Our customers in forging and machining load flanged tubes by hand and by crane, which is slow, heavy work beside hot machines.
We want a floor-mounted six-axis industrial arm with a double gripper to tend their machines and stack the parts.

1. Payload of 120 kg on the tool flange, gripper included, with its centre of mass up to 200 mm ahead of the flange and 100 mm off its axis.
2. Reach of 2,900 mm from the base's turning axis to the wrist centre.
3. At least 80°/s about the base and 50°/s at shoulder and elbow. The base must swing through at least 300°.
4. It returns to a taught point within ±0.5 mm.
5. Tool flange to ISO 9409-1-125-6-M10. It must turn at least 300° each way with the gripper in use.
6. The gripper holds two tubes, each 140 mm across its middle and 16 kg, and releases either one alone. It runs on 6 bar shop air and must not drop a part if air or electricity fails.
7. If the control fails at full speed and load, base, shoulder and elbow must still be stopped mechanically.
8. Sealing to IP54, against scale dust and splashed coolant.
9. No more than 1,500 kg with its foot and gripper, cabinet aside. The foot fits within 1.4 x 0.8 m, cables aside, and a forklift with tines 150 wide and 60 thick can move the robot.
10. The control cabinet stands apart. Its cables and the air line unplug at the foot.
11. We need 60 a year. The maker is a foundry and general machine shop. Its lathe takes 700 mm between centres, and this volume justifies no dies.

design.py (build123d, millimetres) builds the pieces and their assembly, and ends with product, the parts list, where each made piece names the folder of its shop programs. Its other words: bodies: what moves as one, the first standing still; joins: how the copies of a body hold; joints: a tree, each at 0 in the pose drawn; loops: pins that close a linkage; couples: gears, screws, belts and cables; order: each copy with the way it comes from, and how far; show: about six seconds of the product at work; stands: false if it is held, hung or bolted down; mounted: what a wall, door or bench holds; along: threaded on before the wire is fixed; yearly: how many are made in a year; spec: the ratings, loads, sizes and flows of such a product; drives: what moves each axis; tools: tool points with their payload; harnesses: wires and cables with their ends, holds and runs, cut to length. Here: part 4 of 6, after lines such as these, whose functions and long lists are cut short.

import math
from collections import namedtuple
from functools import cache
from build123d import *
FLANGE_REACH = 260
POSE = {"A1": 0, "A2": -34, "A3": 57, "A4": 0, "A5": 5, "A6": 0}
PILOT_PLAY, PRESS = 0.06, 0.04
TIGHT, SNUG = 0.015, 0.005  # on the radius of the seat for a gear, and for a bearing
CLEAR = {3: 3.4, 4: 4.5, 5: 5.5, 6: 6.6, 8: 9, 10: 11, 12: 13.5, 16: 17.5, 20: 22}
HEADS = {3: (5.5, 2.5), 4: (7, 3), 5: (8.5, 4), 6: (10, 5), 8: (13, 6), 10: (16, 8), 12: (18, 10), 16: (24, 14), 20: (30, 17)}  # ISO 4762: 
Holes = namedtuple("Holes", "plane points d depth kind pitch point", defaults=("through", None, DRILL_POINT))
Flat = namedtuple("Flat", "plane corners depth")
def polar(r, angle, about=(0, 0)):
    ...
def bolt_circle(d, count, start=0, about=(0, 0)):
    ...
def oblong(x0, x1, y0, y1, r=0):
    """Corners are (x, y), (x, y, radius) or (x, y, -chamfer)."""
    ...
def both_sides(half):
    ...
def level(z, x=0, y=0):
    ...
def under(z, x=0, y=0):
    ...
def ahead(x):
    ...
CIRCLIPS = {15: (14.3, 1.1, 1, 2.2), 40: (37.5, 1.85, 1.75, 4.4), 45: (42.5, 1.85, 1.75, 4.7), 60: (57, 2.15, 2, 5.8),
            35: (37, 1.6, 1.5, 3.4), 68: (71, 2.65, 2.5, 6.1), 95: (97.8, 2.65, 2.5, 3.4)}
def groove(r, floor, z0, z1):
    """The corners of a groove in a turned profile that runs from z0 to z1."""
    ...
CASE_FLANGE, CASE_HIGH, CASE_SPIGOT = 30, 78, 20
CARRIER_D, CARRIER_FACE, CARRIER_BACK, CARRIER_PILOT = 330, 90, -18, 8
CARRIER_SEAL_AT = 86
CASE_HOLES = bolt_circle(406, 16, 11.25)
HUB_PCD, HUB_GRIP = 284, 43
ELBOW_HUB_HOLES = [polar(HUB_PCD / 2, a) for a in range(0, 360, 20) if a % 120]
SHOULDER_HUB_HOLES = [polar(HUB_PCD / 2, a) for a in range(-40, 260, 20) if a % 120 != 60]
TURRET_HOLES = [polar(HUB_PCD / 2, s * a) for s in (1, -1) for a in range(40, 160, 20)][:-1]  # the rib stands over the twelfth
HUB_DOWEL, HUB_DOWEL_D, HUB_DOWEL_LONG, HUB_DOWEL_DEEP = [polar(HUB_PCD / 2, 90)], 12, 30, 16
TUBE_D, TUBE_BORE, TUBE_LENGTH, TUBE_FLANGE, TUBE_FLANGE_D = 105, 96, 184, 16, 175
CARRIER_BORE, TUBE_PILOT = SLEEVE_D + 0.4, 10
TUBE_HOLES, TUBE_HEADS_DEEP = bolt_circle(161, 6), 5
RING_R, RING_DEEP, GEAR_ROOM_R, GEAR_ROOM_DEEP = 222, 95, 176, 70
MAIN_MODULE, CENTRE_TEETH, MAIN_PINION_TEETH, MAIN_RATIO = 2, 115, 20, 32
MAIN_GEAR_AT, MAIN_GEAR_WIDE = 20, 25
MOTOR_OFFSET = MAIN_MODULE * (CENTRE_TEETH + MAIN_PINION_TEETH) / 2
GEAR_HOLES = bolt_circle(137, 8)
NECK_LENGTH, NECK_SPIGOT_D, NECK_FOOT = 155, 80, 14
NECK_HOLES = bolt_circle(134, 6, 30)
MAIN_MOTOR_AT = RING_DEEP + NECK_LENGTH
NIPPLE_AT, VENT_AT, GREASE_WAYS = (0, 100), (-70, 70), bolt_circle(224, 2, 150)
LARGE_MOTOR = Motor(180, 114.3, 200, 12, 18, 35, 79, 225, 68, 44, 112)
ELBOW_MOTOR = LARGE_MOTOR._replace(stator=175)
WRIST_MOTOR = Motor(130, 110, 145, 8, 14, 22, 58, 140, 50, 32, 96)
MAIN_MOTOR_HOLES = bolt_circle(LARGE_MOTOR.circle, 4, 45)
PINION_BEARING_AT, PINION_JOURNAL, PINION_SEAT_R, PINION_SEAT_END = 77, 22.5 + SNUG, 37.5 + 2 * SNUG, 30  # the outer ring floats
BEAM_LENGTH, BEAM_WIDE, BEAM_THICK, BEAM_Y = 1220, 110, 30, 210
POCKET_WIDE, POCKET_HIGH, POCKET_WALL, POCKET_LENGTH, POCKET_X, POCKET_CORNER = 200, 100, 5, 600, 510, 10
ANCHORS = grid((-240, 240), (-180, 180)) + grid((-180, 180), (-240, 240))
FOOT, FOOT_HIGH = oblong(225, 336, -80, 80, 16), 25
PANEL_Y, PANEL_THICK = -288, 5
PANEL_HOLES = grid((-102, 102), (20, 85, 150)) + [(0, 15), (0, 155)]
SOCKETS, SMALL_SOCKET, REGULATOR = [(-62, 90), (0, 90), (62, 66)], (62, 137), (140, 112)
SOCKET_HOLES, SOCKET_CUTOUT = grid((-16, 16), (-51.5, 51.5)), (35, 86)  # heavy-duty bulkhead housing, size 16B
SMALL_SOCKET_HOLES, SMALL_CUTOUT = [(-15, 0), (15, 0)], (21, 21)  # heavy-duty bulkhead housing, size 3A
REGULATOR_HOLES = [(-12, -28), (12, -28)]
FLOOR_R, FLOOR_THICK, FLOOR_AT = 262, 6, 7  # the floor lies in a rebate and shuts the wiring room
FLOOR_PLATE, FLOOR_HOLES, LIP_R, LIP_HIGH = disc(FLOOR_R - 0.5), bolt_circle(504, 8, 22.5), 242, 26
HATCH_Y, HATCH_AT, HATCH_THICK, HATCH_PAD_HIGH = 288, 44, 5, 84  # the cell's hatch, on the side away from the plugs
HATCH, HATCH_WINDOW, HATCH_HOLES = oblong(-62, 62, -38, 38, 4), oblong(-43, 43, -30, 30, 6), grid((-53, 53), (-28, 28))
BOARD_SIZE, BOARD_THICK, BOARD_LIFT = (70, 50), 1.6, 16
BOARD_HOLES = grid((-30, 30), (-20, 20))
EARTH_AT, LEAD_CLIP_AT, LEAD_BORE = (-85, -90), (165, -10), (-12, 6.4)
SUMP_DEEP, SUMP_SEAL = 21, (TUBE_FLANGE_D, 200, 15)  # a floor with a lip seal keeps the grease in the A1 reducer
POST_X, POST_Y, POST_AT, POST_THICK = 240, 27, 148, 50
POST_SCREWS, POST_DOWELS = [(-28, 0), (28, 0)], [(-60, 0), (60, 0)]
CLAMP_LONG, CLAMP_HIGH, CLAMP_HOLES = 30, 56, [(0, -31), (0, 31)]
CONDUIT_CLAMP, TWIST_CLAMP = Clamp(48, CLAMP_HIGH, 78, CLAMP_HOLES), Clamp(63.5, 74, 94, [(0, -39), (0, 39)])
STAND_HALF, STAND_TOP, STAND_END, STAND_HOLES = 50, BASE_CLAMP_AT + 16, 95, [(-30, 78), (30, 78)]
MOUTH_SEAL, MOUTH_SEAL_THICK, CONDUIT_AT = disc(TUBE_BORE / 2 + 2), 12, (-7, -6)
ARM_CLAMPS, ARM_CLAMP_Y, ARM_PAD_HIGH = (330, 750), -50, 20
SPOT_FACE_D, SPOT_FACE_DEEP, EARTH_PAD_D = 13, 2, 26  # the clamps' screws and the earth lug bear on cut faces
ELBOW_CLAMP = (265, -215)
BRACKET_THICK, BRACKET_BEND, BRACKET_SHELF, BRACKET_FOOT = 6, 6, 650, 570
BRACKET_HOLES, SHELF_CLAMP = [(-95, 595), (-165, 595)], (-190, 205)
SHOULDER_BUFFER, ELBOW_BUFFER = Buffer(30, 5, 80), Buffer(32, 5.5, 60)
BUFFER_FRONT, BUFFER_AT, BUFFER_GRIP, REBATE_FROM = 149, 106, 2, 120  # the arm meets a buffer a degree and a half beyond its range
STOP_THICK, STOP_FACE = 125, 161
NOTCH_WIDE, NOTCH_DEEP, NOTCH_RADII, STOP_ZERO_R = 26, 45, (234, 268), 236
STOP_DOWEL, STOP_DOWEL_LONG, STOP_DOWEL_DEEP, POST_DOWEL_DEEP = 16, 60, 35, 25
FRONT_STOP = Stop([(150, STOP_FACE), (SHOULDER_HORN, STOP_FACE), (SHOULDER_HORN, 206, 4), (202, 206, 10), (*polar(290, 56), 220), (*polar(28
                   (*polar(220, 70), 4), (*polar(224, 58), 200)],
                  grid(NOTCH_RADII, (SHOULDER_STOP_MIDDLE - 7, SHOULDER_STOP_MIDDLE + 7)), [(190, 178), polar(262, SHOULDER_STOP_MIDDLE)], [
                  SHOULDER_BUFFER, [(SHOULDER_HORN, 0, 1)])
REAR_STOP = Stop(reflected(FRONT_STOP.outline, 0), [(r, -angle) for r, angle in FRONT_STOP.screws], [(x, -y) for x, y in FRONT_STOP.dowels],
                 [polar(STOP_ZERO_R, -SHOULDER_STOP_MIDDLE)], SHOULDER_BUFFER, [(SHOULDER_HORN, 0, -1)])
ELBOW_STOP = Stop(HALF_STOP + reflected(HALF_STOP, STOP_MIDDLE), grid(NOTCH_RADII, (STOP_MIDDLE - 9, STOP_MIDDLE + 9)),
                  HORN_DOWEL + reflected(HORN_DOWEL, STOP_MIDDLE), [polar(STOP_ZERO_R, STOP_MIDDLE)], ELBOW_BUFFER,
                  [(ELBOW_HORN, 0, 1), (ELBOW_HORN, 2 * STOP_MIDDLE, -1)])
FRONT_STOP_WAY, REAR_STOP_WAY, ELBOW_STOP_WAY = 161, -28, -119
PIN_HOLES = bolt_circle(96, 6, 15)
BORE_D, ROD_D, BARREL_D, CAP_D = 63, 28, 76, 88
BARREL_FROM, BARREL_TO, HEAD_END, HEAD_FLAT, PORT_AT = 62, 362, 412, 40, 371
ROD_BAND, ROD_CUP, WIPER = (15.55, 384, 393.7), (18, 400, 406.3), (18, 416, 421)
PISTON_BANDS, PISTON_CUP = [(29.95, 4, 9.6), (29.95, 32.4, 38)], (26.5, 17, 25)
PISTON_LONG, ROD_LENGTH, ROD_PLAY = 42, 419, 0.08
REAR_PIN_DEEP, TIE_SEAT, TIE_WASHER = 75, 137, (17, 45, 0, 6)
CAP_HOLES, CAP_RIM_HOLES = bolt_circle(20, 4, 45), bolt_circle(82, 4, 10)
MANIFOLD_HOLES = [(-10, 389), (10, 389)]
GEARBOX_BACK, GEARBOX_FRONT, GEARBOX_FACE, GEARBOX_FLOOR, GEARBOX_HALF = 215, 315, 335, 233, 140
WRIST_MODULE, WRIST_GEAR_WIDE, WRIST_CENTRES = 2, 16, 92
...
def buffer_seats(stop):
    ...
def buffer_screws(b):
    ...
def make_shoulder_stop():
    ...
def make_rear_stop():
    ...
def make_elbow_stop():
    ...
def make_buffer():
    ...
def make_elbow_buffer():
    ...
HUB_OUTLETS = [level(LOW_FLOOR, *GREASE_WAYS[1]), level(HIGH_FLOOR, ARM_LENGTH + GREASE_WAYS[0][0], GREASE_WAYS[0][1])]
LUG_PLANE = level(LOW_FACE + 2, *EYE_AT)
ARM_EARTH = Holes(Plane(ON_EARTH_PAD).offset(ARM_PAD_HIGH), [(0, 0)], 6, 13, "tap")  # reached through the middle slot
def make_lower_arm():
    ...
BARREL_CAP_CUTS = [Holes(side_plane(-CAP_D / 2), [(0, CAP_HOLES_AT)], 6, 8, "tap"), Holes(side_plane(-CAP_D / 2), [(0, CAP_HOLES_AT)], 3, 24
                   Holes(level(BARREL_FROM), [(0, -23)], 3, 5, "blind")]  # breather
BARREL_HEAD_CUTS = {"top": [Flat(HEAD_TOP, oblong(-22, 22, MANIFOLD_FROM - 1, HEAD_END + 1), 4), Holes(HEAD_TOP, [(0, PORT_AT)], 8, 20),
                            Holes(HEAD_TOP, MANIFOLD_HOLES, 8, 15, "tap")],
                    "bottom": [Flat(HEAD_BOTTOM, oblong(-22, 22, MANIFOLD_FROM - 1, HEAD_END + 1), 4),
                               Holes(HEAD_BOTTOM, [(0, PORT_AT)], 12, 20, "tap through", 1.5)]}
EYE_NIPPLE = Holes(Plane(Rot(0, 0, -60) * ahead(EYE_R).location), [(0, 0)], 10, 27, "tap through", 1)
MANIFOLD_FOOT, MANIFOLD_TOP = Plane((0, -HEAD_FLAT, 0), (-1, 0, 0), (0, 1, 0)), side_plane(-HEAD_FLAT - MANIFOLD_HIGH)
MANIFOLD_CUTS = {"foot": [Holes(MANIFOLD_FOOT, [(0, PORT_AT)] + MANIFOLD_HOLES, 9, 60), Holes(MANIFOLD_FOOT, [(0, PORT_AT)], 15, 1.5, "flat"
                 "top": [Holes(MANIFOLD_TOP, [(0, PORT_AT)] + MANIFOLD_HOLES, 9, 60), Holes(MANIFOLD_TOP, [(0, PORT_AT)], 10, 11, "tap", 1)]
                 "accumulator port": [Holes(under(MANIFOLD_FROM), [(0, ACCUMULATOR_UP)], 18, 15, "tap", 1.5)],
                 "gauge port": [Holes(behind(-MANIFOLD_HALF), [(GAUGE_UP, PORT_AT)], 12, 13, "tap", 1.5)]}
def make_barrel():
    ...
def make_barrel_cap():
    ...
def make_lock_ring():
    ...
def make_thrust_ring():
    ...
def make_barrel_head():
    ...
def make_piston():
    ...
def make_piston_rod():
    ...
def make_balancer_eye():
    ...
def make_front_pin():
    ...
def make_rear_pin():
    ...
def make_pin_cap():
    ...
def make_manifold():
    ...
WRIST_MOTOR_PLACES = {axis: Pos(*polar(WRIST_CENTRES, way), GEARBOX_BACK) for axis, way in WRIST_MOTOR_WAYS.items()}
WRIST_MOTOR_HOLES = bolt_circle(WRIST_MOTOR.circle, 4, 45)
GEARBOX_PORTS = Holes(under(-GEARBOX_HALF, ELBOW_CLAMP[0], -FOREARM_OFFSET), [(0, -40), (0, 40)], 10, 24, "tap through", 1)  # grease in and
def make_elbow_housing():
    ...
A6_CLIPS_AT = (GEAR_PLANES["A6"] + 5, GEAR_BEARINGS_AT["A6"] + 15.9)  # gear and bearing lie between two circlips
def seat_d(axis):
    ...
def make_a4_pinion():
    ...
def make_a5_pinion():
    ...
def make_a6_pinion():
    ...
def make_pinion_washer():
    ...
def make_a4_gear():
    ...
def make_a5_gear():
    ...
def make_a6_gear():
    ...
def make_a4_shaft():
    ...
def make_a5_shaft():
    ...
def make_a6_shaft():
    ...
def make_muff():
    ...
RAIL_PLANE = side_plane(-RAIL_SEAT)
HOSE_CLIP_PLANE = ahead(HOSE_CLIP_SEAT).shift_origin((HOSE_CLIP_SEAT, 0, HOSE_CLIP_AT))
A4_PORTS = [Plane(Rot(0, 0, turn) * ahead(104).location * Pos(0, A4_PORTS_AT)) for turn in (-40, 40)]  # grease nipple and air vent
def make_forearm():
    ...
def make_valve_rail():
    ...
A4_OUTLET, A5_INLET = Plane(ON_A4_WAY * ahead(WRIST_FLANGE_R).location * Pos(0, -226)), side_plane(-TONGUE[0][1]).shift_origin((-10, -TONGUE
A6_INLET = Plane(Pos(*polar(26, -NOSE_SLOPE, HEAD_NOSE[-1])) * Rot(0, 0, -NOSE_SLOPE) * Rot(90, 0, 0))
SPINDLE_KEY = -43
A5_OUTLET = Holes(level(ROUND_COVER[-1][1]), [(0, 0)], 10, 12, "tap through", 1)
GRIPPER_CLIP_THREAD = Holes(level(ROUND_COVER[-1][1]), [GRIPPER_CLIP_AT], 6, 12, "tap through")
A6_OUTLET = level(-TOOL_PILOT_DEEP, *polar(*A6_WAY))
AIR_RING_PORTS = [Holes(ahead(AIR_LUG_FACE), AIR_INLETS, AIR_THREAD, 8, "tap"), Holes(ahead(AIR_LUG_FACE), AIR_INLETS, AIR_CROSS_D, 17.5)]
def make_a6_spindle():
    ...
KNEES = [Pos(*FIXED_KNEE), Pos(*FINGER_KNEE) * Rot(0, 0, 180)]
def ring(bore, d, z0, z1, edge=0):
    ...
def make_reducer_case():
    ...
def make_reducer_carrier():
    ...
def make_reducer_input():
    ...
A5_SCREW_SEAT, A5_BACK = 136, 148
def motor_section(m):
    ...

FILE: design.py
def motor_sockets(m):
    """The mouths of the power and the encoder socket, which face +y."""
    return (0, m.square / 2 + 26, m.stator - 24), (0, m.cap_square / 2 + 24, m.stator + m.brake + m.cap / 2)


def motor_socket(mouth, d):
    plane = Plane(mouth, (1, 0, 0), (0, 1, 0))
    prism(oblong(-d / 2 - 4, d / 2 + 4, -d / 2 - 4, d / 2 + 4, 3), -31, -18, plane)
    rod(d, -18, 0, plane)


def motor_stator(m):
    with BuildPart() as stator:
        prism(oblong(-m.square / 2, m.square / 2, -m.square / 2, m.square / 2, -m.square / 10), 0, m.flange)
        rod(m.spigot - PILOT_PLAY, -4, 0)
        prism(motor_section(m), m.flange, m.stator)
        motor_socket(motor_sockets(m)[0], 28)
        rod(m.shaft + 6.4, -4, m.stator, mode=Mode.SUBTRACT)
        rod(m.square / 2 + 1, 28, m.stator - 12, mode=Mode.SUBTRACT)
        rod(CLEAR[m.screw], 0, m.flange, mode=Mode.SUBTRACT, at=bolt_circle(m.circle, 4, 45))
    return stator.part


def motor_key(m):
    """Width, height, length, seat depth and place of the key in a motor's shaft: DIN 6885."""
    return (10, 8, 45, 5, -35) if m.shaft > 30 else (6, 6, 40, 3.5, -32)


def shaft_thread(m):
    return Holes(under(-m.shaft_length), [(0, 0)], 10 if m.shaft > 30 else 6, 24 if m.shaft > 30 else 14, "tap")


def motor_rotor(m):
    wide, _, long, deep, at = motor_key(m)
    r, drum, end = m.shaft / 2, m.square / 4, m.stator + m.brake + m.cap / 2
    return turned([(0, -m.shaft_length), (r, -m.shaft_length, -1), (r, -6), (r + 3, -6), (r + 3, 30), (drum, 30), (drum, m.stator - 14),
                   (r + 3, m.stator - 14), (r + 3, m.stator + m.brake - 2),
                   (5, m.stator + m.brake - 2), (5, end), (0, end)],
                  Flat(ahead(r - deep), oblong(-wide / 2, wide / 2, at - long / 2, at + long / 2, wide / 2), deep), shaft_thread(m))


def motor_brake(m):
    with BuildPart() as brake:
        prism(motor_section(m), 0, m.brake)
        rod(m.shaft + 7, 0, m.brake, mode=Mode.SUBTRACT)
    return brake.part


def motor_encoder(m):
    with BuildPart() as encoder:
        prism(oblong(-m.cap_square / 2, m.cap_square / 2, -m.cap_square / 2, m.cap_square / 2, -18), 0, m.cap)
        chamfer(encoder.edges().group_by(Axis.Z)[-1], 1.5)
        motor_socket((0, motor_sockets(m)[1][1], m.cap / 2), 20)
        rod(11, 0, m.cap / 2 + 1, mode=Mode.SUBTRACT)
    return encoder.part


def key(wide, high, long, *_):
    with BuildPart() as piece:
        prism(oblong(-wide / 2, wide / 2, -long / 2, long / 2, wide / 2), 0, high, Plane.YZ)
    return piece.part


def make_wheel_key():
    wide, high, *_ = key_size(SMALL_MITRE.bore)
    with BuildPart() as piece:
        prism(oblong(-wide / 2, wide / 2, -WHEEL_KEY_LONG / 2, WHEEL_KEY_LONG / 2), 0, high, Plane.YZ)
    return piece.part


def on_shaft(d, z):
    return Pos(d / 2 - key_size(d)[3], 0, z)


def on_motor_shaft(m):
    return Pos(m.shaft / 2 - motor_key(m)[3], 0, motor_key(m)[4])


BEARINGS = {"6002": (15, 32, 9), "6802": (15, 24, 5), "3202": (15, 35, 15.9), "NKIA5902": (15, 28, 18), "6008": (40, 68, 15), "6009": (45, 75, 16),
            "6012": (60, 95, 18), "6914": (70, 100, 16), "NA6907": (35, 55, 36)}


def raceway(name, r, play=0):
    wide = BEARINGS[name][2]
    return groove(r, r - 1.5, 0.35 * wide + play, 0.65 * wide - play) if name in ("3202", "6008", "6009", "6012") else []


def inner_ring(name):
    bore, d, wide = BEARINGS[name]
    body = ring(bore, bore + 0.32 * (d - bore), 0, wide)
    return turned([*body[:2], *raceway(name, body[1][0]), *body[2:]])


def outer_ring(name):
    bore, d, wide = BEARINGS[name]
    gap, rim = (bore + 0.32 * (d - bore) + 0.5) / 2, (bore + 0.7 * (d - bore)) / 2  # seals and rolling elements lie below the faces
    return turned([(gap, wide - 0.5), *reversed(raceway(name, gap, 0.03)), (gap, 0.5), (rim, 0.5), *ring(2 * rim, d, 0, wide, 0.3), (rim, wide - 0.5)])

def circlip(size):  # without its eyes
    d, _, thick, broad = CIRCLIPS[size]
    with BuildPart() as clip:
        spin(ring(d, d + 2 * broad, 0, thick) if d < size else ring(d - 2 * broad, d, 0, thick))
        prism(oblong(0, d, -size / 12, size / 12), 0, thick, mode=Mode.SUBTRACT)
    return clip.part


def guide_band(seat, face):
    floor, z0, z1 = seat
    with BuildPart() as band:
        spin(ring(*sorted((2 * floor, 2 * face)), 0.1, z1 - z0 - 0.1))
        prism(oblong(0, BORE_D, -1, 1), 0, z1 - z0, mode=Mode.SUBTRACT)
    return band.part


def u_cup(seat, face):
    """Its heel stands on z = 0, and its two lips are drawn a little into the faces that they press on."""
    (inner, outer), high = sorted((seat[0], face)), seat[2] - seat[1] - 0.6
    return turned([(inner + 0.2, 0), (outer - 0.2, 0), (outer + 0.3, high - 0.8), (outer - 0.5, high), (outer - 1.2, high), ((inner + outer) / 2, high / 2),
                   (inner + 1.2, high), (inner + 0.5, high), (inner - 0.3, high - 0.8)])


def cap_screw(d, length):
    head, socket = HEADS[d]
    with BuildPart() as screw:
        spin([(0, -length), (d / 2, -length, -0.5), (d / 2, 0), (head / 2, 0), (head / 2, d, -d / 11), (0, d)])
        prism(bolt_circle(socket / math.cos(math.pi / 6), 6), 0.45 * d, d, mode=Mode.SUBTRACT)
    return screw.part


def countersunk_screw(d, length):  # ISO 10642
    with BuildPart() as screw:
        spin([(0, -length), (d / 2, -length, -d / 10), (d / 2, -0.62 * d), (1.12 * d, 0), (0, 0)])
        prism(bolt_circle(0.75 * d, 6), -0.45 * d, 0, mode=Mode.SUBTRACT)
    return screw.part


def dowel(d, length):
    return turned([(0, 0), (d / 2, 0, -1), (d / 2, length, -1), (0, length)])


def o_ring(bore, cord):
    with BuildPart() as seal:
        Torus((bore + cord) / 2, cord / 2)
    return seal.part


def lip_seal(shaft, d, high):
    """Its open side, with the lip, stands on z = 0 and faces the grease."""
    r, wide = shaft / 2, (d - shaft) / 2
    return turned([(r - 0.08 * wide, 0), (r + 0.2 * wide, 0), (r + 0.28 * wide, 2 * high / 3), (d / 2 - 0.24 * wide, 2 * high / 3), (d / 2 - 0.24 * wide, 0),
                   (d / 2, 0, -0.5), (d / 2, high), (r + 0.12 * wide, high), (r - 0.08 * wide, high / 4)])


def make_air_seal():  # its four lips are drawn a little into the faces that they press on
    lobe = 0.2 * AIR_SEAL_CORD
    with BuildPart() as seal:
        with BuildSketch(Plane.XZ.shift_origin(((TRACK_D + AIR_GROOVE_D) / 4, 0, 0))):
            Rectangle(AIR_SEAL_CORD - lobe, AIR_SEAL_CORD - lobe)
            with GridLocations(AIR_SEAL_CORD - 2 * lobe, AIR_SEAL_CORD - 2 * lobe, 2, 2):
                Circle(lobe)
        revolve(axis=Axis.Z)
    return seal.part


def make_air_fitting():
    with BuildPart() as piece:
        spin([(1.25, -4), (AIR_THREAD / 2, -4), (AIR_THREAD / 2, 0), (AIR_FITTING_D / 2, 0), (AIR_FITTING_D / 2, AIR_FITTING_HIGH, -0.5),
              (2, AIR_FITTING_HIGH), (2, 3), (1.25, 3)])
        prism(bolt_circle(2.5 / math.cos(math.pi / 6), 6), -1, 3, mode=Mode.SUBTRACT)
    return piece.part


def make_standoff():
    return turned(ring(3, 4.2, 0, BOARD_LIFT))


def fitting(d, long, flats, high, top):
    """A threaded stub, a hexagon and a turned top."""
    with BuildPart() as piece:
        rod(d, -long, 0)
        prism(bolt_circle(flats / math.cos(math.pi / 6), 6), 0, high)
        spin([(0, high), *top, (0, top[-1][1])])
    return piece.part


def make_grease_nipple():
    return fitting(10, 6, 11, 4, [(2.5, 4), (2.5, 9), (3.2, 10), (3.2, 13, 1.5)])


def make_bleed_valve():
    return fitting(10, 8, 17, 8, [(8, 8), (8, 26, 2)])


def make_breather():
    return fitting(6, 6, 12, 6, [(6, 6), (6, 18, 2)])


def make_cover_plug():
    with BuildPart() as plug:
        rod(10, -COVER_THICK, 0)
        prism(bolt_circle(5.8, 6), -4, 0, mode=Mode.SUBTRACT)
    return plug.part


def make_accumulator():
    return fitting(18, 13, 41, 16, [(24, 16), (24, 22), (74, 22, 48), (74, 104), (75, 106), (74, 108), (74, 204, 60), (12, 204), (12, 214, -2)])


def make_gauge():
    with BuildPart() as gauge:
        add(fitting(12, 11, 17, 12, [(34, 12), (34, 36), (37, 36), (37, 42, 2), (31, 42), (31, 40)]))
        for k in range(26):
            prism(moved(oblong(25 if k % 5 else 22, 29, -0.4, 0.4), Rot(0, 0, 10.8 * k - 135)), 39.7, 40, mode=Mode.SUBTRACT)
        prism(moved(both_sides([(24, 0.4), (-8, 1.5)]), Rot(0, 0, 60)), 40, 41)
        rod(6, 40, 41.5)
    return gauge.part


def make_filling_valve():
    with BuildPart() as valve:
        add(fitting(12, 12, 22, 6, [(10, 6), (10, 10)]))
        prism(oblong(-16, 16, -34, 34, 6), 10, 46)
        rod(14, 16, 44, Plane.YZ, at=[(0, 30)])
        rod(12, 34, 70, Plane.XZ, at=[(0, 24)])
    return valve.part


def make_bellows():  # it shields the gland and keeps its length; the wiper in the head cleans the rod
    folds = [p for z in range(430, 500, 14) for p in ((40, z), (52, z + 7))]
    outside = [(33, HEAD_END), (33, 426), *folds, (40, 500), (17, 504), (17, 512)]
    return turned(outside + [(14.2, 512), (14.2, 502), (37, 498)] + [(r - 3, z) for r, z in reversed(folds)] + [(29.2, 426), (29.2, HEAD_END)])


def make_bellows_clip():
    with BuildPart() as clip:
        spin(ring(65.6, 67.2, 0, 9))
        prism(oblong(33.2, 41, -8, 8, 2), 0, 9)
    return clip.part


def bulkhead(cutout, flange, holes, high):
    with BuildPart() as socket:
        prism(oblong(-flange[0] / 2, flange[0] / 2, -flange[1] / 2, flange[1] / 2, 4), 0, 5)
        prism(oblong(1 - cutout[0] / 2, cutout[0] / 2 - 1, 2 - cutout[1] / 2, cutout[1] / 2 - 2, 2), -10, high)
        rod(CLEAR[4], 0, 5, mode=Mode.SUBTRACT, at=holes)
    return socket.part


def hood(cutout, size, high, long, gland):
    wide, tall = size[0] / 2, size[1] / 2
    with BuildPart() as plug:
        prism(oblong(-wide, wide, -tall, tall, 4), 5, high + 8)
        loft([sketch(oblong(-wide + 1, wide - 1, -tall + 1, tall - 1, 4), level(high + 8)),
              sketch(oblong(-wide + 1, wide - 1, -tall * 0.85, tall * 0.85, 4), level(long))], ruled=True)
        prism(bolt_circle(gland * 1.15, 6), long, long + 8)
        spin([(0, long), (gland / 2 - 2, long), (gland / 2 - 2, long + 12), (gland / 2, long + 12), (gland / 2, long + 30, 5), (0, long + 30)])
        prism(oblong(1 - cutout[0] / 2, cutout[0] / 2 - 1, 2 - cutout[1] / 2, cutout[1] / 2 - 2, 2), 5, high, mode=Mode.SUBTRACT)
        if tall > 30:
            for side in (1, -1):  # locking levers
                prism(oblong(side * wide, side * (wide + 4), -tall + 8, tall - 8), 12, high + 4)
    return plug.part


def make_base_socket():
    with BuildPart() as socket:
        add(bulkhead(SOCKET_CUTOUT, (43, 113), SOCKET_HOLES, 28))
        for y in (-43, 43):  # the hinged lid stands open
            prism([(-17, 0), (-17, 4), (-23, 4), (-23, 14), (-27, 38), (-33, 38), (-27, 0)], y - 2, y + 2, Plane.XZ)
        prism(oblong(-48, 48, 34, 80, 5), -37, -26, Plane.YZ)
        prism(oblong(-45, 45, 39, 77, 3), -34, -26, Plane.YZ, Mode.SUBTRACT)
    return socket.part


def make_base_plug():
    return hood(SOCKET_CUTOUT, (43, 93), 28, 100, 34)


def make_io_socket():
    return bulkhead(SMALL_CUTOUT, (40, 27), SMALL_SOCKET_HOLES, 20)


def make_io_plug():
    return hood(SMALL_CUTOUT, (22, 27), 20, 70, 19)


def make_regulator():
    with BuildPart() as regulator:
        prism(oblong(-20, 20, -34, 21, 4), 0, 5)
        prism(oblong(-20, 20, -21, 21, 4), 5, 46)
        rod(18, -14, 72)
        spin([(0, 21), (13, 21), (13, 34), (16, 36), (15, 74, 3), (0, 74)], Plane((0, 0, 29), (1, 0, 0), (0, 1, 0)))
        rod(CLEAR[4], 0, 5, mode=Mode.SUBTRACT, at=REGULATOR_HOLES)
    return regulator.part


CLAMP_THREADS = Holes(under(0), CLAMP_HOLES, 6, 16, "tap")


def cable_clamp(c, threads=None):  # its two halves are drawn as one
    with BuildPart() as clamp:
        prism(oblong(-CLAMP_LONG / 2, CLAMP_LONG / 2, -c.wide / 2, c.wide / 2, 4), 0, c.high)
        rod(c.bore, -CLAMP_LONG, CLAMP_LONG, Plane.YZ, Mode.SUBTRACT, [(0, c.high / 2)])
        machine(threads or Holes(level(c.high), c.holes, CLEAR[6], c.high))
    return clamp.part


def hose_clip(*bores):
    with BuildPart() as clip:
        prism(oblong(-9, 9, -22, max(7, *[at + d / 2 + 4 for at, d in bores]), 3), 0, HOSE_CLIP_HIGH)
        for at, d in bores:
            rod(d, -9, 9, Plane.YZ, Mode.SUBTRACT, [(at, HOSE_CLIP_HIGH / 2)])
        rod(CLEAR[6], 0, HOSE_CLIP_HIGH, mode=Mode.SUBTRACT)
    return clip.part


def make_valve_block():
    with BuildPart() as block:
        prism(oblong(-42, 42, -28, 28, 3), 0, 8)
        prism(oblong(-29, 29, -28, 28), 8, 16)
        for x in (-15, 15):
            prism(oblong(x - 12, x + 12, -28, 28, 2), 16, 46)
        rod(11, 46, 72, at=VALVE_PORTS)
        add([Rot(0, 0, turn) * Pos(x, 0, 0) * valve_coil() for turn in (0, 180) for x in (-15, 15)])
        rod(CLEAR[4], 0, 8, mode=Mode.SUBTRACT, at=VALVE_HOLES)
    return block.part


def valve_coil():
    with BuildPart() as coil:
        prism(oblong(-11, 11, 28, 48, 2), 18, 44)
        prism(oblong(-12, 12, 48, 80, 3), 16, 48)
        prism(oblong(-11, 11, 52, 80, 3), 48, 78)
        rod(14, -90, -80, Plane.XZ, at=[(0, 31), (0, 64)])
    return coil.part


CYLINDER_THREADS = Holes(under(0), CYLINDER_HOLES, 8, 16, "tap")


def make_air_cylinder():
    with BuildPart() as cylinder:
        prism(oblong(-32, 32, -32, 32, 6), 0, CYLINDER_LONG)
        groove = prism(oblong(29, 33, 6, 11), 0, CYLINDER_LONG, mode=Mode.PRIVATE)
        with PolarLocations(0, 4):
            add([groove, Pos(0, -17, 0) * groove], mode=Mode.SUBTRACT)
        rod(16.2, 8, CYLINDER_LONG, mode=Mode.SUBTRACT)
        rod(50.2, 18, 53, mode=Mode.SUBTRACT)
        machine(CYLINDER_THREADS)
    return cylinder.part


def make_air_piston():  # the M10 stud in its tapped end is drawn in one with the rod
    return turned([(0, -100), (25, -100), (25, -90), (8, -90), (8, 0), (5, 0), (5, 14, -0.5), (0, 14)])


def make_workpiece():
    r = WORK_D / 2
    return turned([(40, -340), (126, -340, -2), (126, -316), (86, -316), (r, -290), (r, 330), (88, 356), (126, 356), (126, 384, -2), (86, 384),
                   (86, 400, -2), (66, 400), (66, 380), (52, 380), (52, 364), (40, 364),
                   (40, 350), (62, 330), (62, -290), (40, -320)], Holes(level(384), bolt_circle(222, 12), 11, 28),
                  Holes(under(-340), bolt_circle(222, 12), 11, 24))


# ================================================================ places
MAIN_PINION_TURN = Rot(0, 0, meshed(0, CENTRE_TEETH, 0, MAIN_PINION_TEETH))
NECKS = [drive * Pos(MOTOR_OFFSET, 0, RING_DEEP) for drive in DRIVES]
STATORS = [neck * Pos(0, 0, NECK_LENGTH) * Rot(0, 0, turn) for neck, turn in zip(NECKS, (0, 90, 90))]
ROTORS = [neck * Pos(0, 0, NECK_LENGTH) * MAIN_PINION_TURN for neck in NECKS]
MAIN_PINIONS = [rotor * Pos(0, 0, MAIN_GEAR_AT - MAIN_MOTOR_AT) for rotor in ROTORS]
TUBES = [CARRIERS[0] * Pos(0, 0, CARRIER_BACK) * FLIP] + [carrier * Pos(0, 0, CARRIER_FACE) for carrier in CARRIERS[1:]]
STOP_BLOCKS = (FRONT_STOP, REAR_STOP, ELBOW_STOP)
STOPS = [CASES[1] * Rot(0, 0, FRONT_STOP_WAY), CASES[1] * Rot(0, 0, REAR_STOP_WAY), CASES[2] * Rot(0, 0, ELBOW_STOP_WAY)]
BUFFERS = [frame * seat for frame, stop in zip(STOPS, STOP_BLOCKS) for seat in buffer_seats(stop)]
STOP_POST = BASE * POST_PLANE.location
STOP_DOWELS = [*[frame * Pos(*p, -STOP_DOWEL_DEEP) for frame, stop in zip(STOPS, STOP_BLOCKS) for p in stop.dowels],
               *[STOP_POST * Pos(*p, -POST_DOWEL_DEEP) for p in POST_DOWELS]]
WRIST_STATORS = [FOREARM * place * Rot(0, 0, turn) * FLIP for place, turn in zip(WRIST_MOTOR_PLACES.values(), (90, 0, 0))]
WRIST_PINIONS = [FOREARM * place * Pos(0, 0, PINION_FROM - GEARBOX_BACK) * Rot(0, 0, meshed(0, WRIST_GEAR_TEETH[axis], way, WRIST_PINION_TEETH[axis]))
                 for (axis, place), way in zip(WRIST_MOTOR_PLACES.items(), WRIST_MOTOR_WAYS.values())]
WRIST_ROTORS = [pinion * Pos(0, 0, GEARBOX_BACK - PINION_FROM) * FLIP for pinion in WRIST_PINIONS]
PINION_WASHERS = [pinion * Pos(0, 0, PINION_TO - PINION_FROM) for pinion in WRIST_PINIONS]
A4_UNIT, CARTRIDGE, A6_UNIT = FOREARM * Pos(0, 0, A4_FACE), WRIST * ALONG, HEAD * Plane.YZ.location
A5_INPUT = WRIST * FLIP * Rot(0, 0, 180 + 180 / LARGE_MITRE.teeth)
ON_A5_CASE = HEAD * FLIP * Pos(0, 0, WRIST_CASE_FLANGE - CHEEK_OUT)
FIRST_CROSS_TURN = 180 / SMALL_MITRE.teeth - POSE["A5"]
SECOND_CROSS_TURN = meshed(FIRST_CROSS_TURN, CROSS_TEETH[0], 0, CROSS_TEETH[1])
CROSS = [HEAD * Rot(0, 0, FIRST_CROSS_TURN), HEAD * Pos(CROSS_CENTRES, 0, 0) * Rot(0, 0, SECOND_CROSS_TURN)]
A6_INPUT = HEAD * Pos(CROSS_CENTRES, 0, 0) * ALONG * Rot(0, 0, 180 + 180 / SMALL_MITRE.teeth - SECOND_CROSS_TURN)
SMALL_BEARINGS = [cross * Pos(0, 0, z) for cross in CROSS for z in CROSS_BEARINGS_AT]
GEAR_BEARINGS = {axis: FOREARM * Pos(0, 0, z) for axis, z in GEAR_BEARINGS_AT.items()}
SPINDLE_BEARINGS = [CARTRIDGE * Pos(0, 0, z) for z in SPINDLE_BEARINGS_AT] + [GEAR_BEARINGS["A5"]]
GEAR_KEYS = {axis: FOREARM * on_shaft(seat_d(axis), shaft.key) for axis, shaft in SHAFTS.items()}
LOW_KEYS = [GEAR_KEYS["A4"], GEAR_KEYS["A5"], CARTRIDGE * on_shaft(LARGE_MITRE.bore, SPINDLE_KEY), A5_INPUT * on_shaft(LARGE_MITRE.bore, -SPINDLE_KEY)]
LARGE_MITRES, SMALL_MITRES = [CARTRIDGE * FLIP, A5_INPUT], [CARTRIDGE * FLIP, *CROSS, A6_INPUT]
SMALL_KEYS = [GEAR_KEYS["A6"]] + [frame * on_shaft(SMALL_MITRE.bore, CROSS_KEYS[0]) for frame in SMALL_MITRES]
EYES = [REAR_EYE, REAR_EYE * Pos(BALANCER_SPAN.length, 0, 0) * Rot(0, 0, 180)]
NIPPLES = [drive * Pos(*NIPPLE_AT, RING_DEEP - 5) for drive in DRIVES] + [eye * EYE_NIPPLE.plane.location for eye in EYES] + [FOREARM * A4_PORTS[0].location]
PLUGS = {"oval cover": ("head", HEAD * Pos(*OVAL_PLUG, OVAL_OUT + COVER_THICK)), "drum": ("turret", DRUM_SOCKET.location),
         **{f"A{k + 1} vent": (body, DRIVES[k] * Pos(*VENT_AT, RING_DEEP - 5)) for k, body in enumerate(("turret", "turret", "forearm"))},
         **{f"gearbox {name}": ("forearm", ELBOW * GEARBOX_PORTS.plane.location * Pos(*p)) for name, p in zip(("inlet", "outlet"), GEARBOX_PORTS.points)},
         "A1 outlet": ("base", BASE * DRAIN.location), "A2 outlet": ("lower arm", ARM * HUB_OUTLETS[0].location),
         "A3 outlet": ("lower arm", ARM * HUB_OUTLETS[1].location), "A4 vent": ("forearm", FOREARM * A4_PORTS[1].location),
         "A4 outlet": ("wrist", WRIST * A4_OUTLET.location), "A5 inlet": ("wrist", WRIST * A5_INLET.location),
         "A5 outlet": ("head", ON_A5_CASE * A5_OUTLET.plane.location), "A6 inlet": ("head", HEAD * A6_INLET.location),
         "A6 outlet": ("tool", A6_UNIT * Pos(0, 0, FLANGE_REACH) * A6_OUTLET.location)}
TAIL_PIN = TAIL_PLANE.location
ROD = BALANCER * Pos(0, 0, PISTON_AT + PISTON_LONG)
PORTS = {name: BALANCER * holes.plane.location * Pos(*holes.points[0]) for name, holes in {
    "accumulator": MANIFOLD_CUTS["accumulator port"][0], "gauge": MANIFOLD_CUTS["gauge port"][0], "bleed": MANIFOLD_CUTS["top"][1],
    "filling": BARREL_HEAD_CUTS["bottom"][1],
    "breather": BARREL_CAP_CUTS[0], "oil": BARREL_HEAD_CUTS["top"][1]}.items()}
FLOOR, ON_FLOOR = BASE * Pos(0, 0, FLOOR_AT - FLOOR_THICK), BASE * Pos(0, 0, FLOOR_AT)
HATCH_FRONT = BASE * HATCH_PLANE.offset(HATCH_THICK).location
BOARD = HATCH_FRONT * Rot(0, 180, 0) * Pos(0, 0, BOARD_LIFT)
LEAD_CLIP = ON_FLOOR * Pos(*LEAD_CLIP_AT) * Rot(0, 0, 90)
PANEL_FRONT = PANEL_FRAME * Pos(0, 0, PANEL_THICK)
CLAMPS = [BASE * STAND_THREADS.plane.location, Pos(*SHELF_CLAMP, BRACKET_SHELF) * Rot(0, 0, 180),
          *[ARM * place * Pos(0, 0, ARM_PAD_HIGH) for place in ON_ARM_WALL]]
MAST_CLAMP, TUBE_MOUTH = MAST_THREADS.plane.location, CARRIERS[0] * Pos(0, 0, CARRIER_BACK + TUBE_LENGTH)
TOP_CLAMP = ELBOW * under(-GEARBOX_HALF, *ELBOW_CLAMP).location * Rot(0, 0, 90)
VALVE_RAIL = FOREARM * RAIL_PLANE.location
VALVES = VALVE_RAIL * Pos(0, VALVE_AT, RAIL_HIGH + VALVE_PLATE_THICK)
HOSE_CLIPS = [FOREARM * HOSE_CLIP_PLANE.location, ON_A5_CASE * GRIPPER_CLIP_THREAD.plane.location * Pos(*GRIPPER_CLIP_AT) * Rot(0, 0, 90 + GRIPPER_CLIP_WAY)]
FLANGE_FACE = A6_UNIT * Pos(0, 0, FLANGE_REACH)
AIR_RING = FLANGE_FACE * Rot(0, 0, AIR_LUG_WAY)
RING_FITTINGS = [AIR_RING * AIR_RING_PORTS[0].plane.location * Pos(*p) for p in AIR_INLETS]
FLANGE_FITTINGS = [FLANGE_FACE * Pos(*p) for p in AIR_OUTLETS]
JAW_ANGLES = [JAW_OPEN, 0]
JAWS = [gripper * Pos(*PIVOT, 0) * Rot(0, 0, angle) for gripper, angle in zip(GRIPPERS, JAW_ANGLES)]
YOKES = [gripper * Pos(CYLINDER_AT, polar(-JAW_TAIL, angle, PIVOT)[1], 0) for gripper, angle in zip(GRIPPERS, JAW_ANGLES)]
BACKS = [gripper * Plane.XZ.offset(FRAME_WIDE - PLATE).location for gripper in GRIPPERS]
SIDE_LEVELS, FINGER_LEVELS = (FRAME_HALF, -FRAME_HALF - PLATE), (FRAME_HALF - PLATE - 0.3, 0.3 - FRAME_HALF)
PADS = [frame * Pos(0, 0, z) * knee * place for frames in zip(GRIPPERS, JAWS) for frame, knee, levels in zip(frames, KNEES, (SIDE_LEVELS, FINGER_LEVELS))
        for z in levels for place in ON_KNEE]

# Socket cap screws: thread, length, the body that they belong to, the face under their heads, and their places on it.
Screws = namedtuple("Screws", "d length body face points")
MAIN_AXES, WRIST_AXES = ("A1", "A2", "A3"), ("A4", "A5", "A6")
HOUSINGS, CASE_BODIES, CARRIER_BODIES = ("turret", "turret", "forearm"), ("base", "turret", "forearm"), ("turret", "lower arm", "lower arm")
MIDDLE = [(0, 0)]
SCREWS = {
    "anchors": Screws(20, 55, "base", BASE * Pos(0, 0, FOOT_HIGH + 3), ANCHORS),
    "hatch": Screws(6, 16, "base", HATCH_FRONT, HATCH_HOLES),
    "lead clip": Screws(6, 30, "base", LEAD_CLIP * Pos(0, 0, HOSE_CLIP_HIGH), MIDDLE),
    "stand": Screws(6, 12, "base", ON_FLOOR * Pos(0, 0, BRACKET_THICK), STAND_HOLES),
    "clamp 1": Screws(6, 80, "base", CLAMPS[0] * Pos(0, 0, TWIST_CLAMP.high), TWIST_CLAMP.holes),
    "mast clamp": Screws(6, 80, "turret", MAST_CLAMP * Pos(0, 0, TWIST_CLAMP.high), TWIST_CLAMP.holes),
    "clamp 2": Screws(6, 16, "turret", CLAMPS[1] * FLIP * Pos(0, 0, BRACKET_THICK), CLAMP_HOLES),
    **{f"clamp {n}": Screws(6, 30, "lower arm", CLAMPS[n - 1] * FLIP * Pos(0, 0, ARM_PAD_HIGH - SPOT_FACE_DEEP), CLAMP_HOLES) for n in (3, 4)},
    "board": Screws(3, 8, "base", BOARD * Pos(0, 0, BOARD_THICK), BOARD_HOLES),
    "earth": Screws(6, 8, "base", ON_FLOOR, [EARTH_AT]),
    "arm earth": Screws(6, 8, "lower arm", ARM * ARM_EARTH.plane.location, ARM_EARTH.points),
    "panel": Screws(6, 16, "base", PANEL_FRONT, PANEL_HOLES),
    "sockets": Screws(4, 10, "base", PANEL_FRONT * Pos(0, 0, 5), PANEL_THREADS),
    "post": Screws(16, 70, "base", STOP_POST * Pos(0, 0, POST_THICK), POST_SCREWS),
    "bracket": Screws(8, 20, "turret", UPRIGHT_PLANE.offset(BRACKET_THICK).location, [(-x, z) for x, z in BRACKET_HOLES]),
    "elbow clamp": Screws(6, 70, "forearm", TOP_CLAMP * Pos(0, 0, CLAMP_HIGH), CLAMP_HOLES),
    "front pin": Screws(8, 30, "lower arm", ARM * LUG_PLANE.offset(14).location, PIN_HOLES),

    "rear pin": Screws(16, 300, "turret", TIE_PLANE.offset(TIE_WASHER[3]).location, MIDDLE),
    "pin cap": Screws(6, 40, "turret", TAIL_PIN * Pos(0, 0, 74), CAP_HOLES),
    "manifold": Screws(8, 130, "balancer", BALANCER * MANIFOLD_TOP.location, MANIFOLD_HOLES),
    "forearm": Screws(10, 40, "forearm", FOREARM * Pos(0, 0, FLANGE_BACK), FOREARM_HOLES),
    "valve plate": Screws(6, 35, "forearm", VALVES * Pos(0, -VALVE_AT, 0), [(0, z) for z in RAIL_HOLES]),
    "valves": Screws(4, 14, "forearm", VALVES * Pos(0, 0, 8), VALVE_HOLES),
    "forearm clip": Screws(6, 35, "forearm", HOSE_CLIPS[0] * Pos(0, 0, HOSE_CLIP_HIGH), MIDDLE),
    "gripper clip": Screws(6, 35, "head", HOSE_CLIPS[1] * Pos(0, 0, HOSE_CLIP_HIGH), MIDDLE),
    "A4 case": Screws(8, 25, "forearm", A4_UNIT * Pos(0, 0, WRIST_CASE_FLANGE), WRIST_CASE_HOLES),
    "A4 output": Screws(8, 55, "wrist", CARTRIDGE * Pos(0, 0, WRIST_FLANGE_FRONT), WRIST_HOLES),
    "cartridge": Screws(6, 20, "wrist", CARTRIDGE * Pos(0, 0, -230) * FLIP, CARTRIDGE_HOLES),
    "sleeve 1": Screws(5, 35, "wrist", WRIST * Pos(0, 0, SLEEVE_SEAT), TRUNNION_HOLES),
    "sleeve 2": Screws(6, 20, "head", HEAD * Pos(CROSS_CENTRES, 0, SLEEVE_SEAT + SLEEVE_FLANGE), HEAD_SLEEVE_HOLES),
    "cross 1": Screws(6, 16, "first cross shaft", CROSS[0] * Pos(0, 0, CROSS_GEAR_AT + WRIST_GEAR_WIDE + 5), MIDDLE),
    "cross 2": Screws(6, 16, "second cross shaft", CROSS[1] * Pos(0, 0, CROSS_GEAR_AT + WRIST_GEAR_WIDE + 5), MIDDLE),
    "A5 carrier": Screws(10, 70, "wrist", WRIST * FLIP * Pos(0, 0, A5_SCREW_SEAT), A5_HOLES),
    "A5 case": Screws(8, 40, "head", HEAD * FLIP * Pos(0, 0, WRIST_CASE_FLANGE + 10 - CHEEK_OUT), WRIST_CASE_HOLES),
    "A6 case": Screws(6, 25, "head", A6_UNIT * Pos(0, 0, A6_FACE + A6_FLANGE), [p for p in A6_HOLES if p not in AIR_RING_SCREWS]),
    "air ring": Screws(6, 60, "head", FLANGE_FACE * Pos(0, 0, AIR_SCREW_SEAT), AIR_RING_SCREWS),
    "A6 output": Screws(10, 30, "tool", A6_UNIT * Pos(0, 0, FLANGE_REACH - 12), FLANGE_HOLES),
    "gripper bracket": Screws(10, 30, "tool", A6_UNIT * Pos(0, 0, FLANGE_REACH + BRACKET_WALL), TOOL_HOLES)}
for k, axis in enumerate(MAIN_AXES):
    SCREWS |= {
        f"{axis} case": Screws(12, 50, CASE_BODIES[k], CASES[k] * Pos(0, 0, CASE_FLANGE), CASE_HOLES),
        f"{axis} output": Screws(16, 70, CARRIER_BODIES[k], CARRIERS[k] * Pos(0, 0, CARRIER_FACE + HUB_GRIP),
                                 (TURRET_HOLES, SHOULDER_HUB_HOLES, ELBOW_HUB_HOLES)[k]),
        f"{axis} tube": Screws(5, 20, CARRIER_BODIES[k], TUBES[k] * Pos(0, 0, TUBE_FLANGE - TUBE_HEADS_DEEP), TUBE_HOLES),
        f"{axis} gear": Screws(8, 40, f"{axis} input", DRIVES[k] * Pos(0, 0, MAIN_GEAR_AT + MAIN_GEAR_WIDE), GEAR_HOLES),
        f"{axis} neck": Screws(8, 30, HOUSINGS[k], NECKS[k] * Pos(0, 0, NECK_FOOT), NECK_HOLES),
        f"{axis} motor": Screws(12, 35, HOUSINGS[k], STATORS[k] * Pos(0, 0, LARGE_MOTOR.flange), MAIN_MOTOR_HOLES),
        f"{axis} pinion": Screws(10, 160, f"{axis} motor", MAIN_PINIONS[k] * Pos(0, 0, 12) * FLIP, MIDDLE),
        f"stop {k + 1}": Screws(16, 120, HOUSINGS[k], STOPS[k] * Pos(0, 0, STOP_THICK - NOTCH_DEEP), stop_screws(STOP_BLOCKS[k]))}
for k, axis in enumerate(WRIST_AXES):
    SCREWS |= {f"{axis} motor": Screws(8, 25, "forearm", WRIST_STATORS[k] * Pos(0, 0, WRIST_MOTOR.flange), WRIST_MOTOR_HOLES),
               f"{axis} pinion": Screws(6, 35, f"{axis} motor", PINION_WASHERS[k] * Pos(0, 0, 5), MIDDLE)}
for k, (body, tube) in enumerate([("turret", SHOULDER_BUFFER)] * 2 + [("forearm", ELBOW_BUFFER)] * 2):
    SCREWS[f"buffer {k + 1}"] = Screws(4, 10, body, BUFFERS[k] * Pos(0, 0, BUFFER_GRIP), buffer_screws(tube))
for k, gripper in enumerate(GRIPPERS):
    SCREWS |= {f"gripper {k + 1} base": Screws(8, 25, "tool", gripper * ahead(PLATE).location, GRIPPER_HOLES),
               f"gripper {k + 1} cylinder": Screws(8, 25, "tool", BACKS[k] * Pos(CYLINDER_AT, 0, PLATE), CYLINDER_HOLES),
               f"gripper {k + 1} near": Screws(5, 20, "tool", gripper * Pos(0, 0, FRAME_HALF + PLATE), SIDE_HOLES),
               f"gripper {k + 1} far": Screws(5, 20, "tool", gripper * FLIP * Pos(0, 0, FRAME_HALF + PLATE), moved(SIDE_HOLES, FLIP))}


def screw_places(d, length):
    return [(name, s.face * Pos(*p)) for name, s in SCREWS.items() if (s.d, s.length) == (d, length) for p in s.points]


def copies(piece, places):
    return [place * piece for place in places]


def screws(d, length):
    return copies(cap_screw(d, length), [place for _, place in screw_places(d, length)])


def up(places, z):
    return [place * Pos(0, 0, z) for place in places]


if __name__ == "__main__":
    assembly = Compound(children=[
        BASE * make_base(),  # Base-1
        *copies(make_floor_beam(), [Rot(0, 0, turn) * Pos(0, BEAM_Y, 0) for turn in (0, 180)]),  # Floor beam
        *copies(make_fork_pocket(), [BASE * Pos(x, 0, POCKET_HIGH / 2) for x in (-POCKET_X, POCKET_X)]),  # Fork pocket
        FLOOR * make_base_floor(),  # Base floor-1
        *copies(countersunk_screw(6, 16), [FLOOR * FLIP * Pos(*p) for p in FLOOR_HOLES]),  # Floor screw
        BASE * make_clamp_stand(),  # Clamp stand-1
        BOARD * make_battery_board(),  # Battery board-1
        *copies(make_standoff(), [BOARD * Pos(*p, -BOARD_LIFT) for p in BOARD_HOLES]),  # Standoff
        BASE * HATCH_PLANE.location * make_battery_hatch(),  # Battery hatch-1
        LEAD_CLIP * hose_clip(LEAD_BORE),  # Lead clip-1
        *copies(turned(ring(21, 37, 0, 3)), [BASE * Pos(*p, FOOT_HIGH) for p in ANCHORS]),  # Anchor washer
        BASE * SUMP.location * FLIP * lip_seal(*SUMP_SEAL),  # Base seal-1
        PANEL_FRAME * make_connector_panel(),  # Connector panel-1
        *copies(make_base_socket(), [PANEL_FRONT * Pos(*p) for p in SOCKETS]),  # Base socket
        *copies(make_base_plug(), [PANEL_FRONT * Pos(*p) for p in SOCKETS]),  # Base plug
        PANEL_FRONT * Pos(*SMALL_SOCKET) * make_io_socket(),  # IO socket-1
        PANEL_FRONT * Pos(*SMALL_SOCKET) * make_io_plug(),  # IO plug-1
        PANEL_FRONT * Pos(*REGULATOR) * make_regulator(),  # Regulator-1
        STOP_POST * make_stop_post(),  # Stop post-1
        *copies(cable_clamp(TWIST_CLAMP), [CLAMPS[0], MAST_CLAMP]),  # Cable clamp
        *copies(cable_clamp(CONDUIT_CLAMP, CLAMP_THREADS), CLAMPS[1:]),  # Conduit clamp
        TOP_CLAMP * cable_clamp(CONDUIT_CLAMP),  # Elbow clamp-1
        TUBE_MOUTH * Pos(0, 0, -MOUTH_SEAL_THICK) * make_mouth_seal(),  # Mouth seal-1
        *copies(make_reducer_case(), CASES),  # Reducer case
        *copies(make_reducer_carrier(), CARRIERS),  # Reducer carrier
        *copies(make_reducer_input(), DRIVES),  # Reducer input
        *copies(o_ring(353.6, 4), up(CASES, -11.5)),  # Case O-ring
        CARRIERS[0] * Pos(0, 0, CARRIER_SEAL_AT) * o_ring(325.5, 2.5),  # Carrier O-ring-1
        *copies(dowel(HUB_DOWEL_D, HUB_DOWEL_LONG), [carrier * Pos(*HUB_DOWEL[0], CARRIER_FACE - HUB_DOWEL_DEEP) for carrier in CARRIERS]),  # Hub dowel
        *copies(make_centre_gear(), up(DRIVES, MAIN_GEAR_AT)),  # Centre gear
        *copies(make_cable_tube(), TUBES),  # Cable tube
        *copies(o_ring(146, 2.5), up(TUBES, -TUBE_PILOT / 2)),  # Tube O-ring
        *copies(lip_seal(TUBE_D, 130, 12), up(DRIVES, GEAR_ROOM_DEEP)),  # Lip seal
        *copies(make_grease_nipple(), NIPPLES),  # Grease nipple
        *copies(make_motor_neck(), NECKS),  # Motor neck
        *copies(o_ring(75.2, 3), up(NECKS, -5)),  # Neck O-ring
        *copies(make_main_pinion(), MAIN_PINIONS),  # Main pinion
        *copies(inner_ring("6009"), up(MAIN_PINIONS, PINION_BEARING_AT)),  # Pinion bearing inner
        *copies(outer_ring("6009"), up(MAIN_PINIONS, PINION_BEARING_AT)),  # Pinion bearing outer
        *copies(circlip(45), [place * FLIP for place in up(MAIN_PINIONS, PINION_BEARING_AT)]),  # Circlip 45
        *copies(key(*motor_key(LARGE_MOTOR)), [rotor * on_motor_shaft(LARGE_MOTOR) for rotor in ROTORS]),  # Main key
        *copies(motor_stator(LARGE_MOTOR), STATORS[:2]),  # Main stator
        *copies(motor_rotor(LARGE_MOTOR), ROTORS[:2]),  # Main rotor
        *copies(motor_brake(LARGE_MOTOR), up(STATORS[:2], LARGE_MOTOR.stator)),  # Main brake
        *copies(motor_encoder(LARGE_MOTOR), up(STATORS[:2], LARGE_MOTOR.stator + LARGE_MOTOR.brake)),  # Main encoder
        STATORS[2] * motor_stator(ELBOW_MOTOR),  # Elbow stator-1
        ROTORS[2] * motor_rotor(ELBOW_MOTOR),  # Elbow rotor-1
        STATORS[2] * Pos(0, 0, ELBOW_MOTOR.stator) * motor_brake(ELBOW_MOTOR),  # Elbow brake-1
        STATORS[2] * Pos(0, 0, ELBOW_MOTOR.stator + ELBOW_MOTOR.brake) * motor_encoder(ELBOW_MOTOR),  # Elbow encoder-1
        Location() * make_turret(),  # Turret-1
        Location() * make_cable_bracket(),  # Cable bracket-1
        STOPS[0] * make_shoulder_stop(),  # Shoulder stop-1
        STOPS[1] * make_rear_stop(),  # Rear stop-1
        STOPS[2] * make_elbow_stop(),  # Elbow stop-1
        *copies(make_buffer(), BUFFERS[:2]),  # Buffer
        *copies(make_elbow_buffer(), BUFFERS[2:]),  # Elbow buffer
        *copies(dowel(STOP_DOWEL + 2 * SNUG, STOP_DOWEL_LONG), STOP_DOWELS),  # Stop dowel
        ARM * make_lower_arm(),  # Lower arm-1
        BALANCER * make_barrel(),  # Barrel-1
        BALANCER * make_barrel_cap(),  # Barrel cap-1
        BALANCER * make_lock_ring(),  # Lock ring-1
        BALANCER * make_barrel_head(),  # Barrel head-1
        BALANCER * make_manifold(),  # Manifold-1
        BALANCER * make_bellows(),  # Bellows-1
        BALANCER * Pos(0, 0, HEAD_END + 2) * Rot(0, 0, 90) * make_bellows_clip(),  # Bellows clip-1
        BALANCER * Pos(0, 0, PISTON_AT) * make_piston(),  # Piston-1
        ROD * make_piston_rod(),  # Piston rod-1
        BALANCER * Pos(0, 0, PISTON_AT + PISTON_CUP[1]) * u_cup(PISTON_CUP, BORE_D / 2),  # Piston seal-1
        *copies(guide_band(PISTON_BANDS[0], BORE_D / 2 - 0.03), [BALANCER * Pos(0, 0, PISTON_AT + z) for _, z, _ in PISTON_BANDS]),  # Piston band
        BALANCER * Pos(0, 0, ROD_CUP[2]) * FLIP * u_cup(ROD_CUP, ROD_D / 2),  # Rod seal-1
        BALANCER * Pos(0, 0, ROD_BAND[1]) * guide_band(ROD_BAND, ROD_D / 2),  # Rod band-1
        BALANCER * Pos(0, 0, WIPER[1]) * u_cup(WIPER, ROD_D / 2),  # Wiper-1
        BALANCER * Pos(0, 0, 355.3) * o_ring(68.8, 2),  # Barrel seal-1
        PORTS["oil"] * Pos(0, 0, 0.75) * o_ring(10.5, 2),  # Port seal-1
        PORTS["accumulator"] * make_accumulator(),  # Accumulator-1
        PORTS["gauge"] * make_gauge(),  # Gauge-1
        PORTS["bleed"] * make_bleed_valve(),  # Bleed valve-1
        PORTS["filling"] * make_filling_valve(),  # Filling valve-1
        PORTS["breather"] * make_breather(),  # Breather-1
        *copies(make_balancer_eye(), EYES),  # Balancer eye
        *copies(inner_ring("NA6907"), up(EYES, -18)),  # Eye bearing inner
        *copies(outer_ring("NA6907"), up(EYES, -18)),  # Eye bearing outer
        ARM * LUG_PLANE.location * make_front_pin(),  # Front pin-1
        *copies(make_thrust_ring(), [EYES[1], EYES[1] * FLIP]),  # Thrust ring
        TAIL_PIN * make_rear_pin(),  # Rear pin-1
        TIE_PLANE.location * turned(ring(*TIE_WASHER)),  # Tie washer-1
        TAIL_PIN * Pos(0, 0, 45) * make_pin_cap(),  # Pin cap-1
        ELBOW * make_elbow_housing(),  # Elbow housing-1
        *copies(motor_stator(WRIST_MOTOR), WRIST_STATORS),  # Wrist stator
        *copies(motor_rotor(WRIST_MOTOR), WRIST_ROTORS),  # Wrist rotor
        *copies(motor_brake(WRIST_MOTOR), up(WRIST_STATORS, WRIST_MOTOR.stator)),  # Wrist brake
        *copies(motor_encoder(WRIST_MOTOR), up(WRIST_STATORS, WRIST_MOTOR.stator + WRIST_MOTOR.brake)),  # Wrist encoder
        *copies(key(*motor_key(WRIST_MOTOR)), [rotor * on_motor_shaft(WRIST_MOTOR) for rotor in WRIST_ROTORS]),  # Pinion key
        WRIST_PINIONS[0] * make_a4_pinion(),  # A4 pinion-1
        WRIST_PINIONS[1] * make_a5_pinion(),  # A5 pinion-1
        WRIST_PINIONS[2] * make_a6_pinion(),  # A6 pinion-1
        *copies(make_pinion_washer(), PINION_WASHERS + up(CROSS, CROSS_GEAR_AT + WRIST_GEAR_WIDE)),  # Pinion washer
        FOREARM * Pos(0, 0, GEAR_PLANES["A4"]) * make_a4_gear(),  # A4 gear-1
        FOREARM * Pos(0, 0, GEAR_PLANES["A5"]) * make_a5_gear(),  # A5 gear-1
        FOREARM * Pos(0, 0, GEAR_PLANES["A6"]) * make_a6_gear(),  # A6 gear-1
        FOREARM * make_a4_shaft(),  # A4 shaft-1
        FOREARM * make_a5_shaft(),  # A5 shaft-1
        FOREARM * make_a6_shaft(),  # A6 shaft-1
        *copies(key(*key_size(LARGE_MITRE.bore)), LOW_KEYS),  # Low key
        *copies(key(*key_size(15)), SMALL_KEYS),  # Small key
        *copies(make_wheel_key(), [cross * on_shaft(15, CROSS_KEYS[1]) for cross in CROSS]),  # Wheel key
        CARTRIDGE * Pos(0, 0, TAIL_AT) * make_muff(),  # Muff-1
        CARTRIDGE * make_a6_spindle(),  # A6 spindle-1
        *copies(turned(ring(15, 21, -1.5, 0)), up(CROSS, CROSS_GEAR_AT)),  # Support washer
        FOREARM * make_forearm(),  # Forearm-1
        FOREARM * Pos(0, 0, A4_SEAL_AT + A4_SEAL[2]) * FLIP * lip_seal(*A4_SEAL),  # A4 seal-1
        GEAR_BEARINGS["A4"] * inner_ring("6012"),  # A4 gear bearing inner-1
        GEAR_BEARINGS["A4"] * outer_ring("6012"),  # A4 gear bearing outer-1
        GEAR_BEARINGS["A6"] * inner_ring("3202"),  # A6 gear bearing inner-1
        GEAR_BEARINGS["A6"] * outer_ring("3202"),  # A6 gear bearing outer-1
        GEAR_BEARINGS["A4"] * FLIP * circlip(95),  # Circlip 95-1
        GEAR_BEARINGS["A4"] * Pos(0, 0, BEARINGS["6012"][2]) * circlip(60),  # Circlip 60-1
        GEAR_BEARINGS["A5"] * FLIP * circlip(68),  # Circlip 68-1
        GEAR_BEARINGS["A5"] * Pos(0, 0, BEARINGS["6008"][2]) * circlip(40),  # Circlip 40-1
        GEAR_BEARINGS["A6"] * FLIP * circlip(35),  # Circlip 35-1
        *copies(circlip(15), [FOREARM * Pos(0, 0, A6_CLIPS_AT[0]) * FLIP, FOREARM * Pos(0, 0, A6_CLIPS_AT[1])]),  # Circlip 15
        *copies(inner_ring("6002"), SMALL_BEARINGS),  # Shaft bearing inner
        *copies(outer_ring("6002"), SMALL_BEARINGS),  # Shaft bearing outer
        VALVE_RAIL * make_valve_rail(),  # Valve rail-1
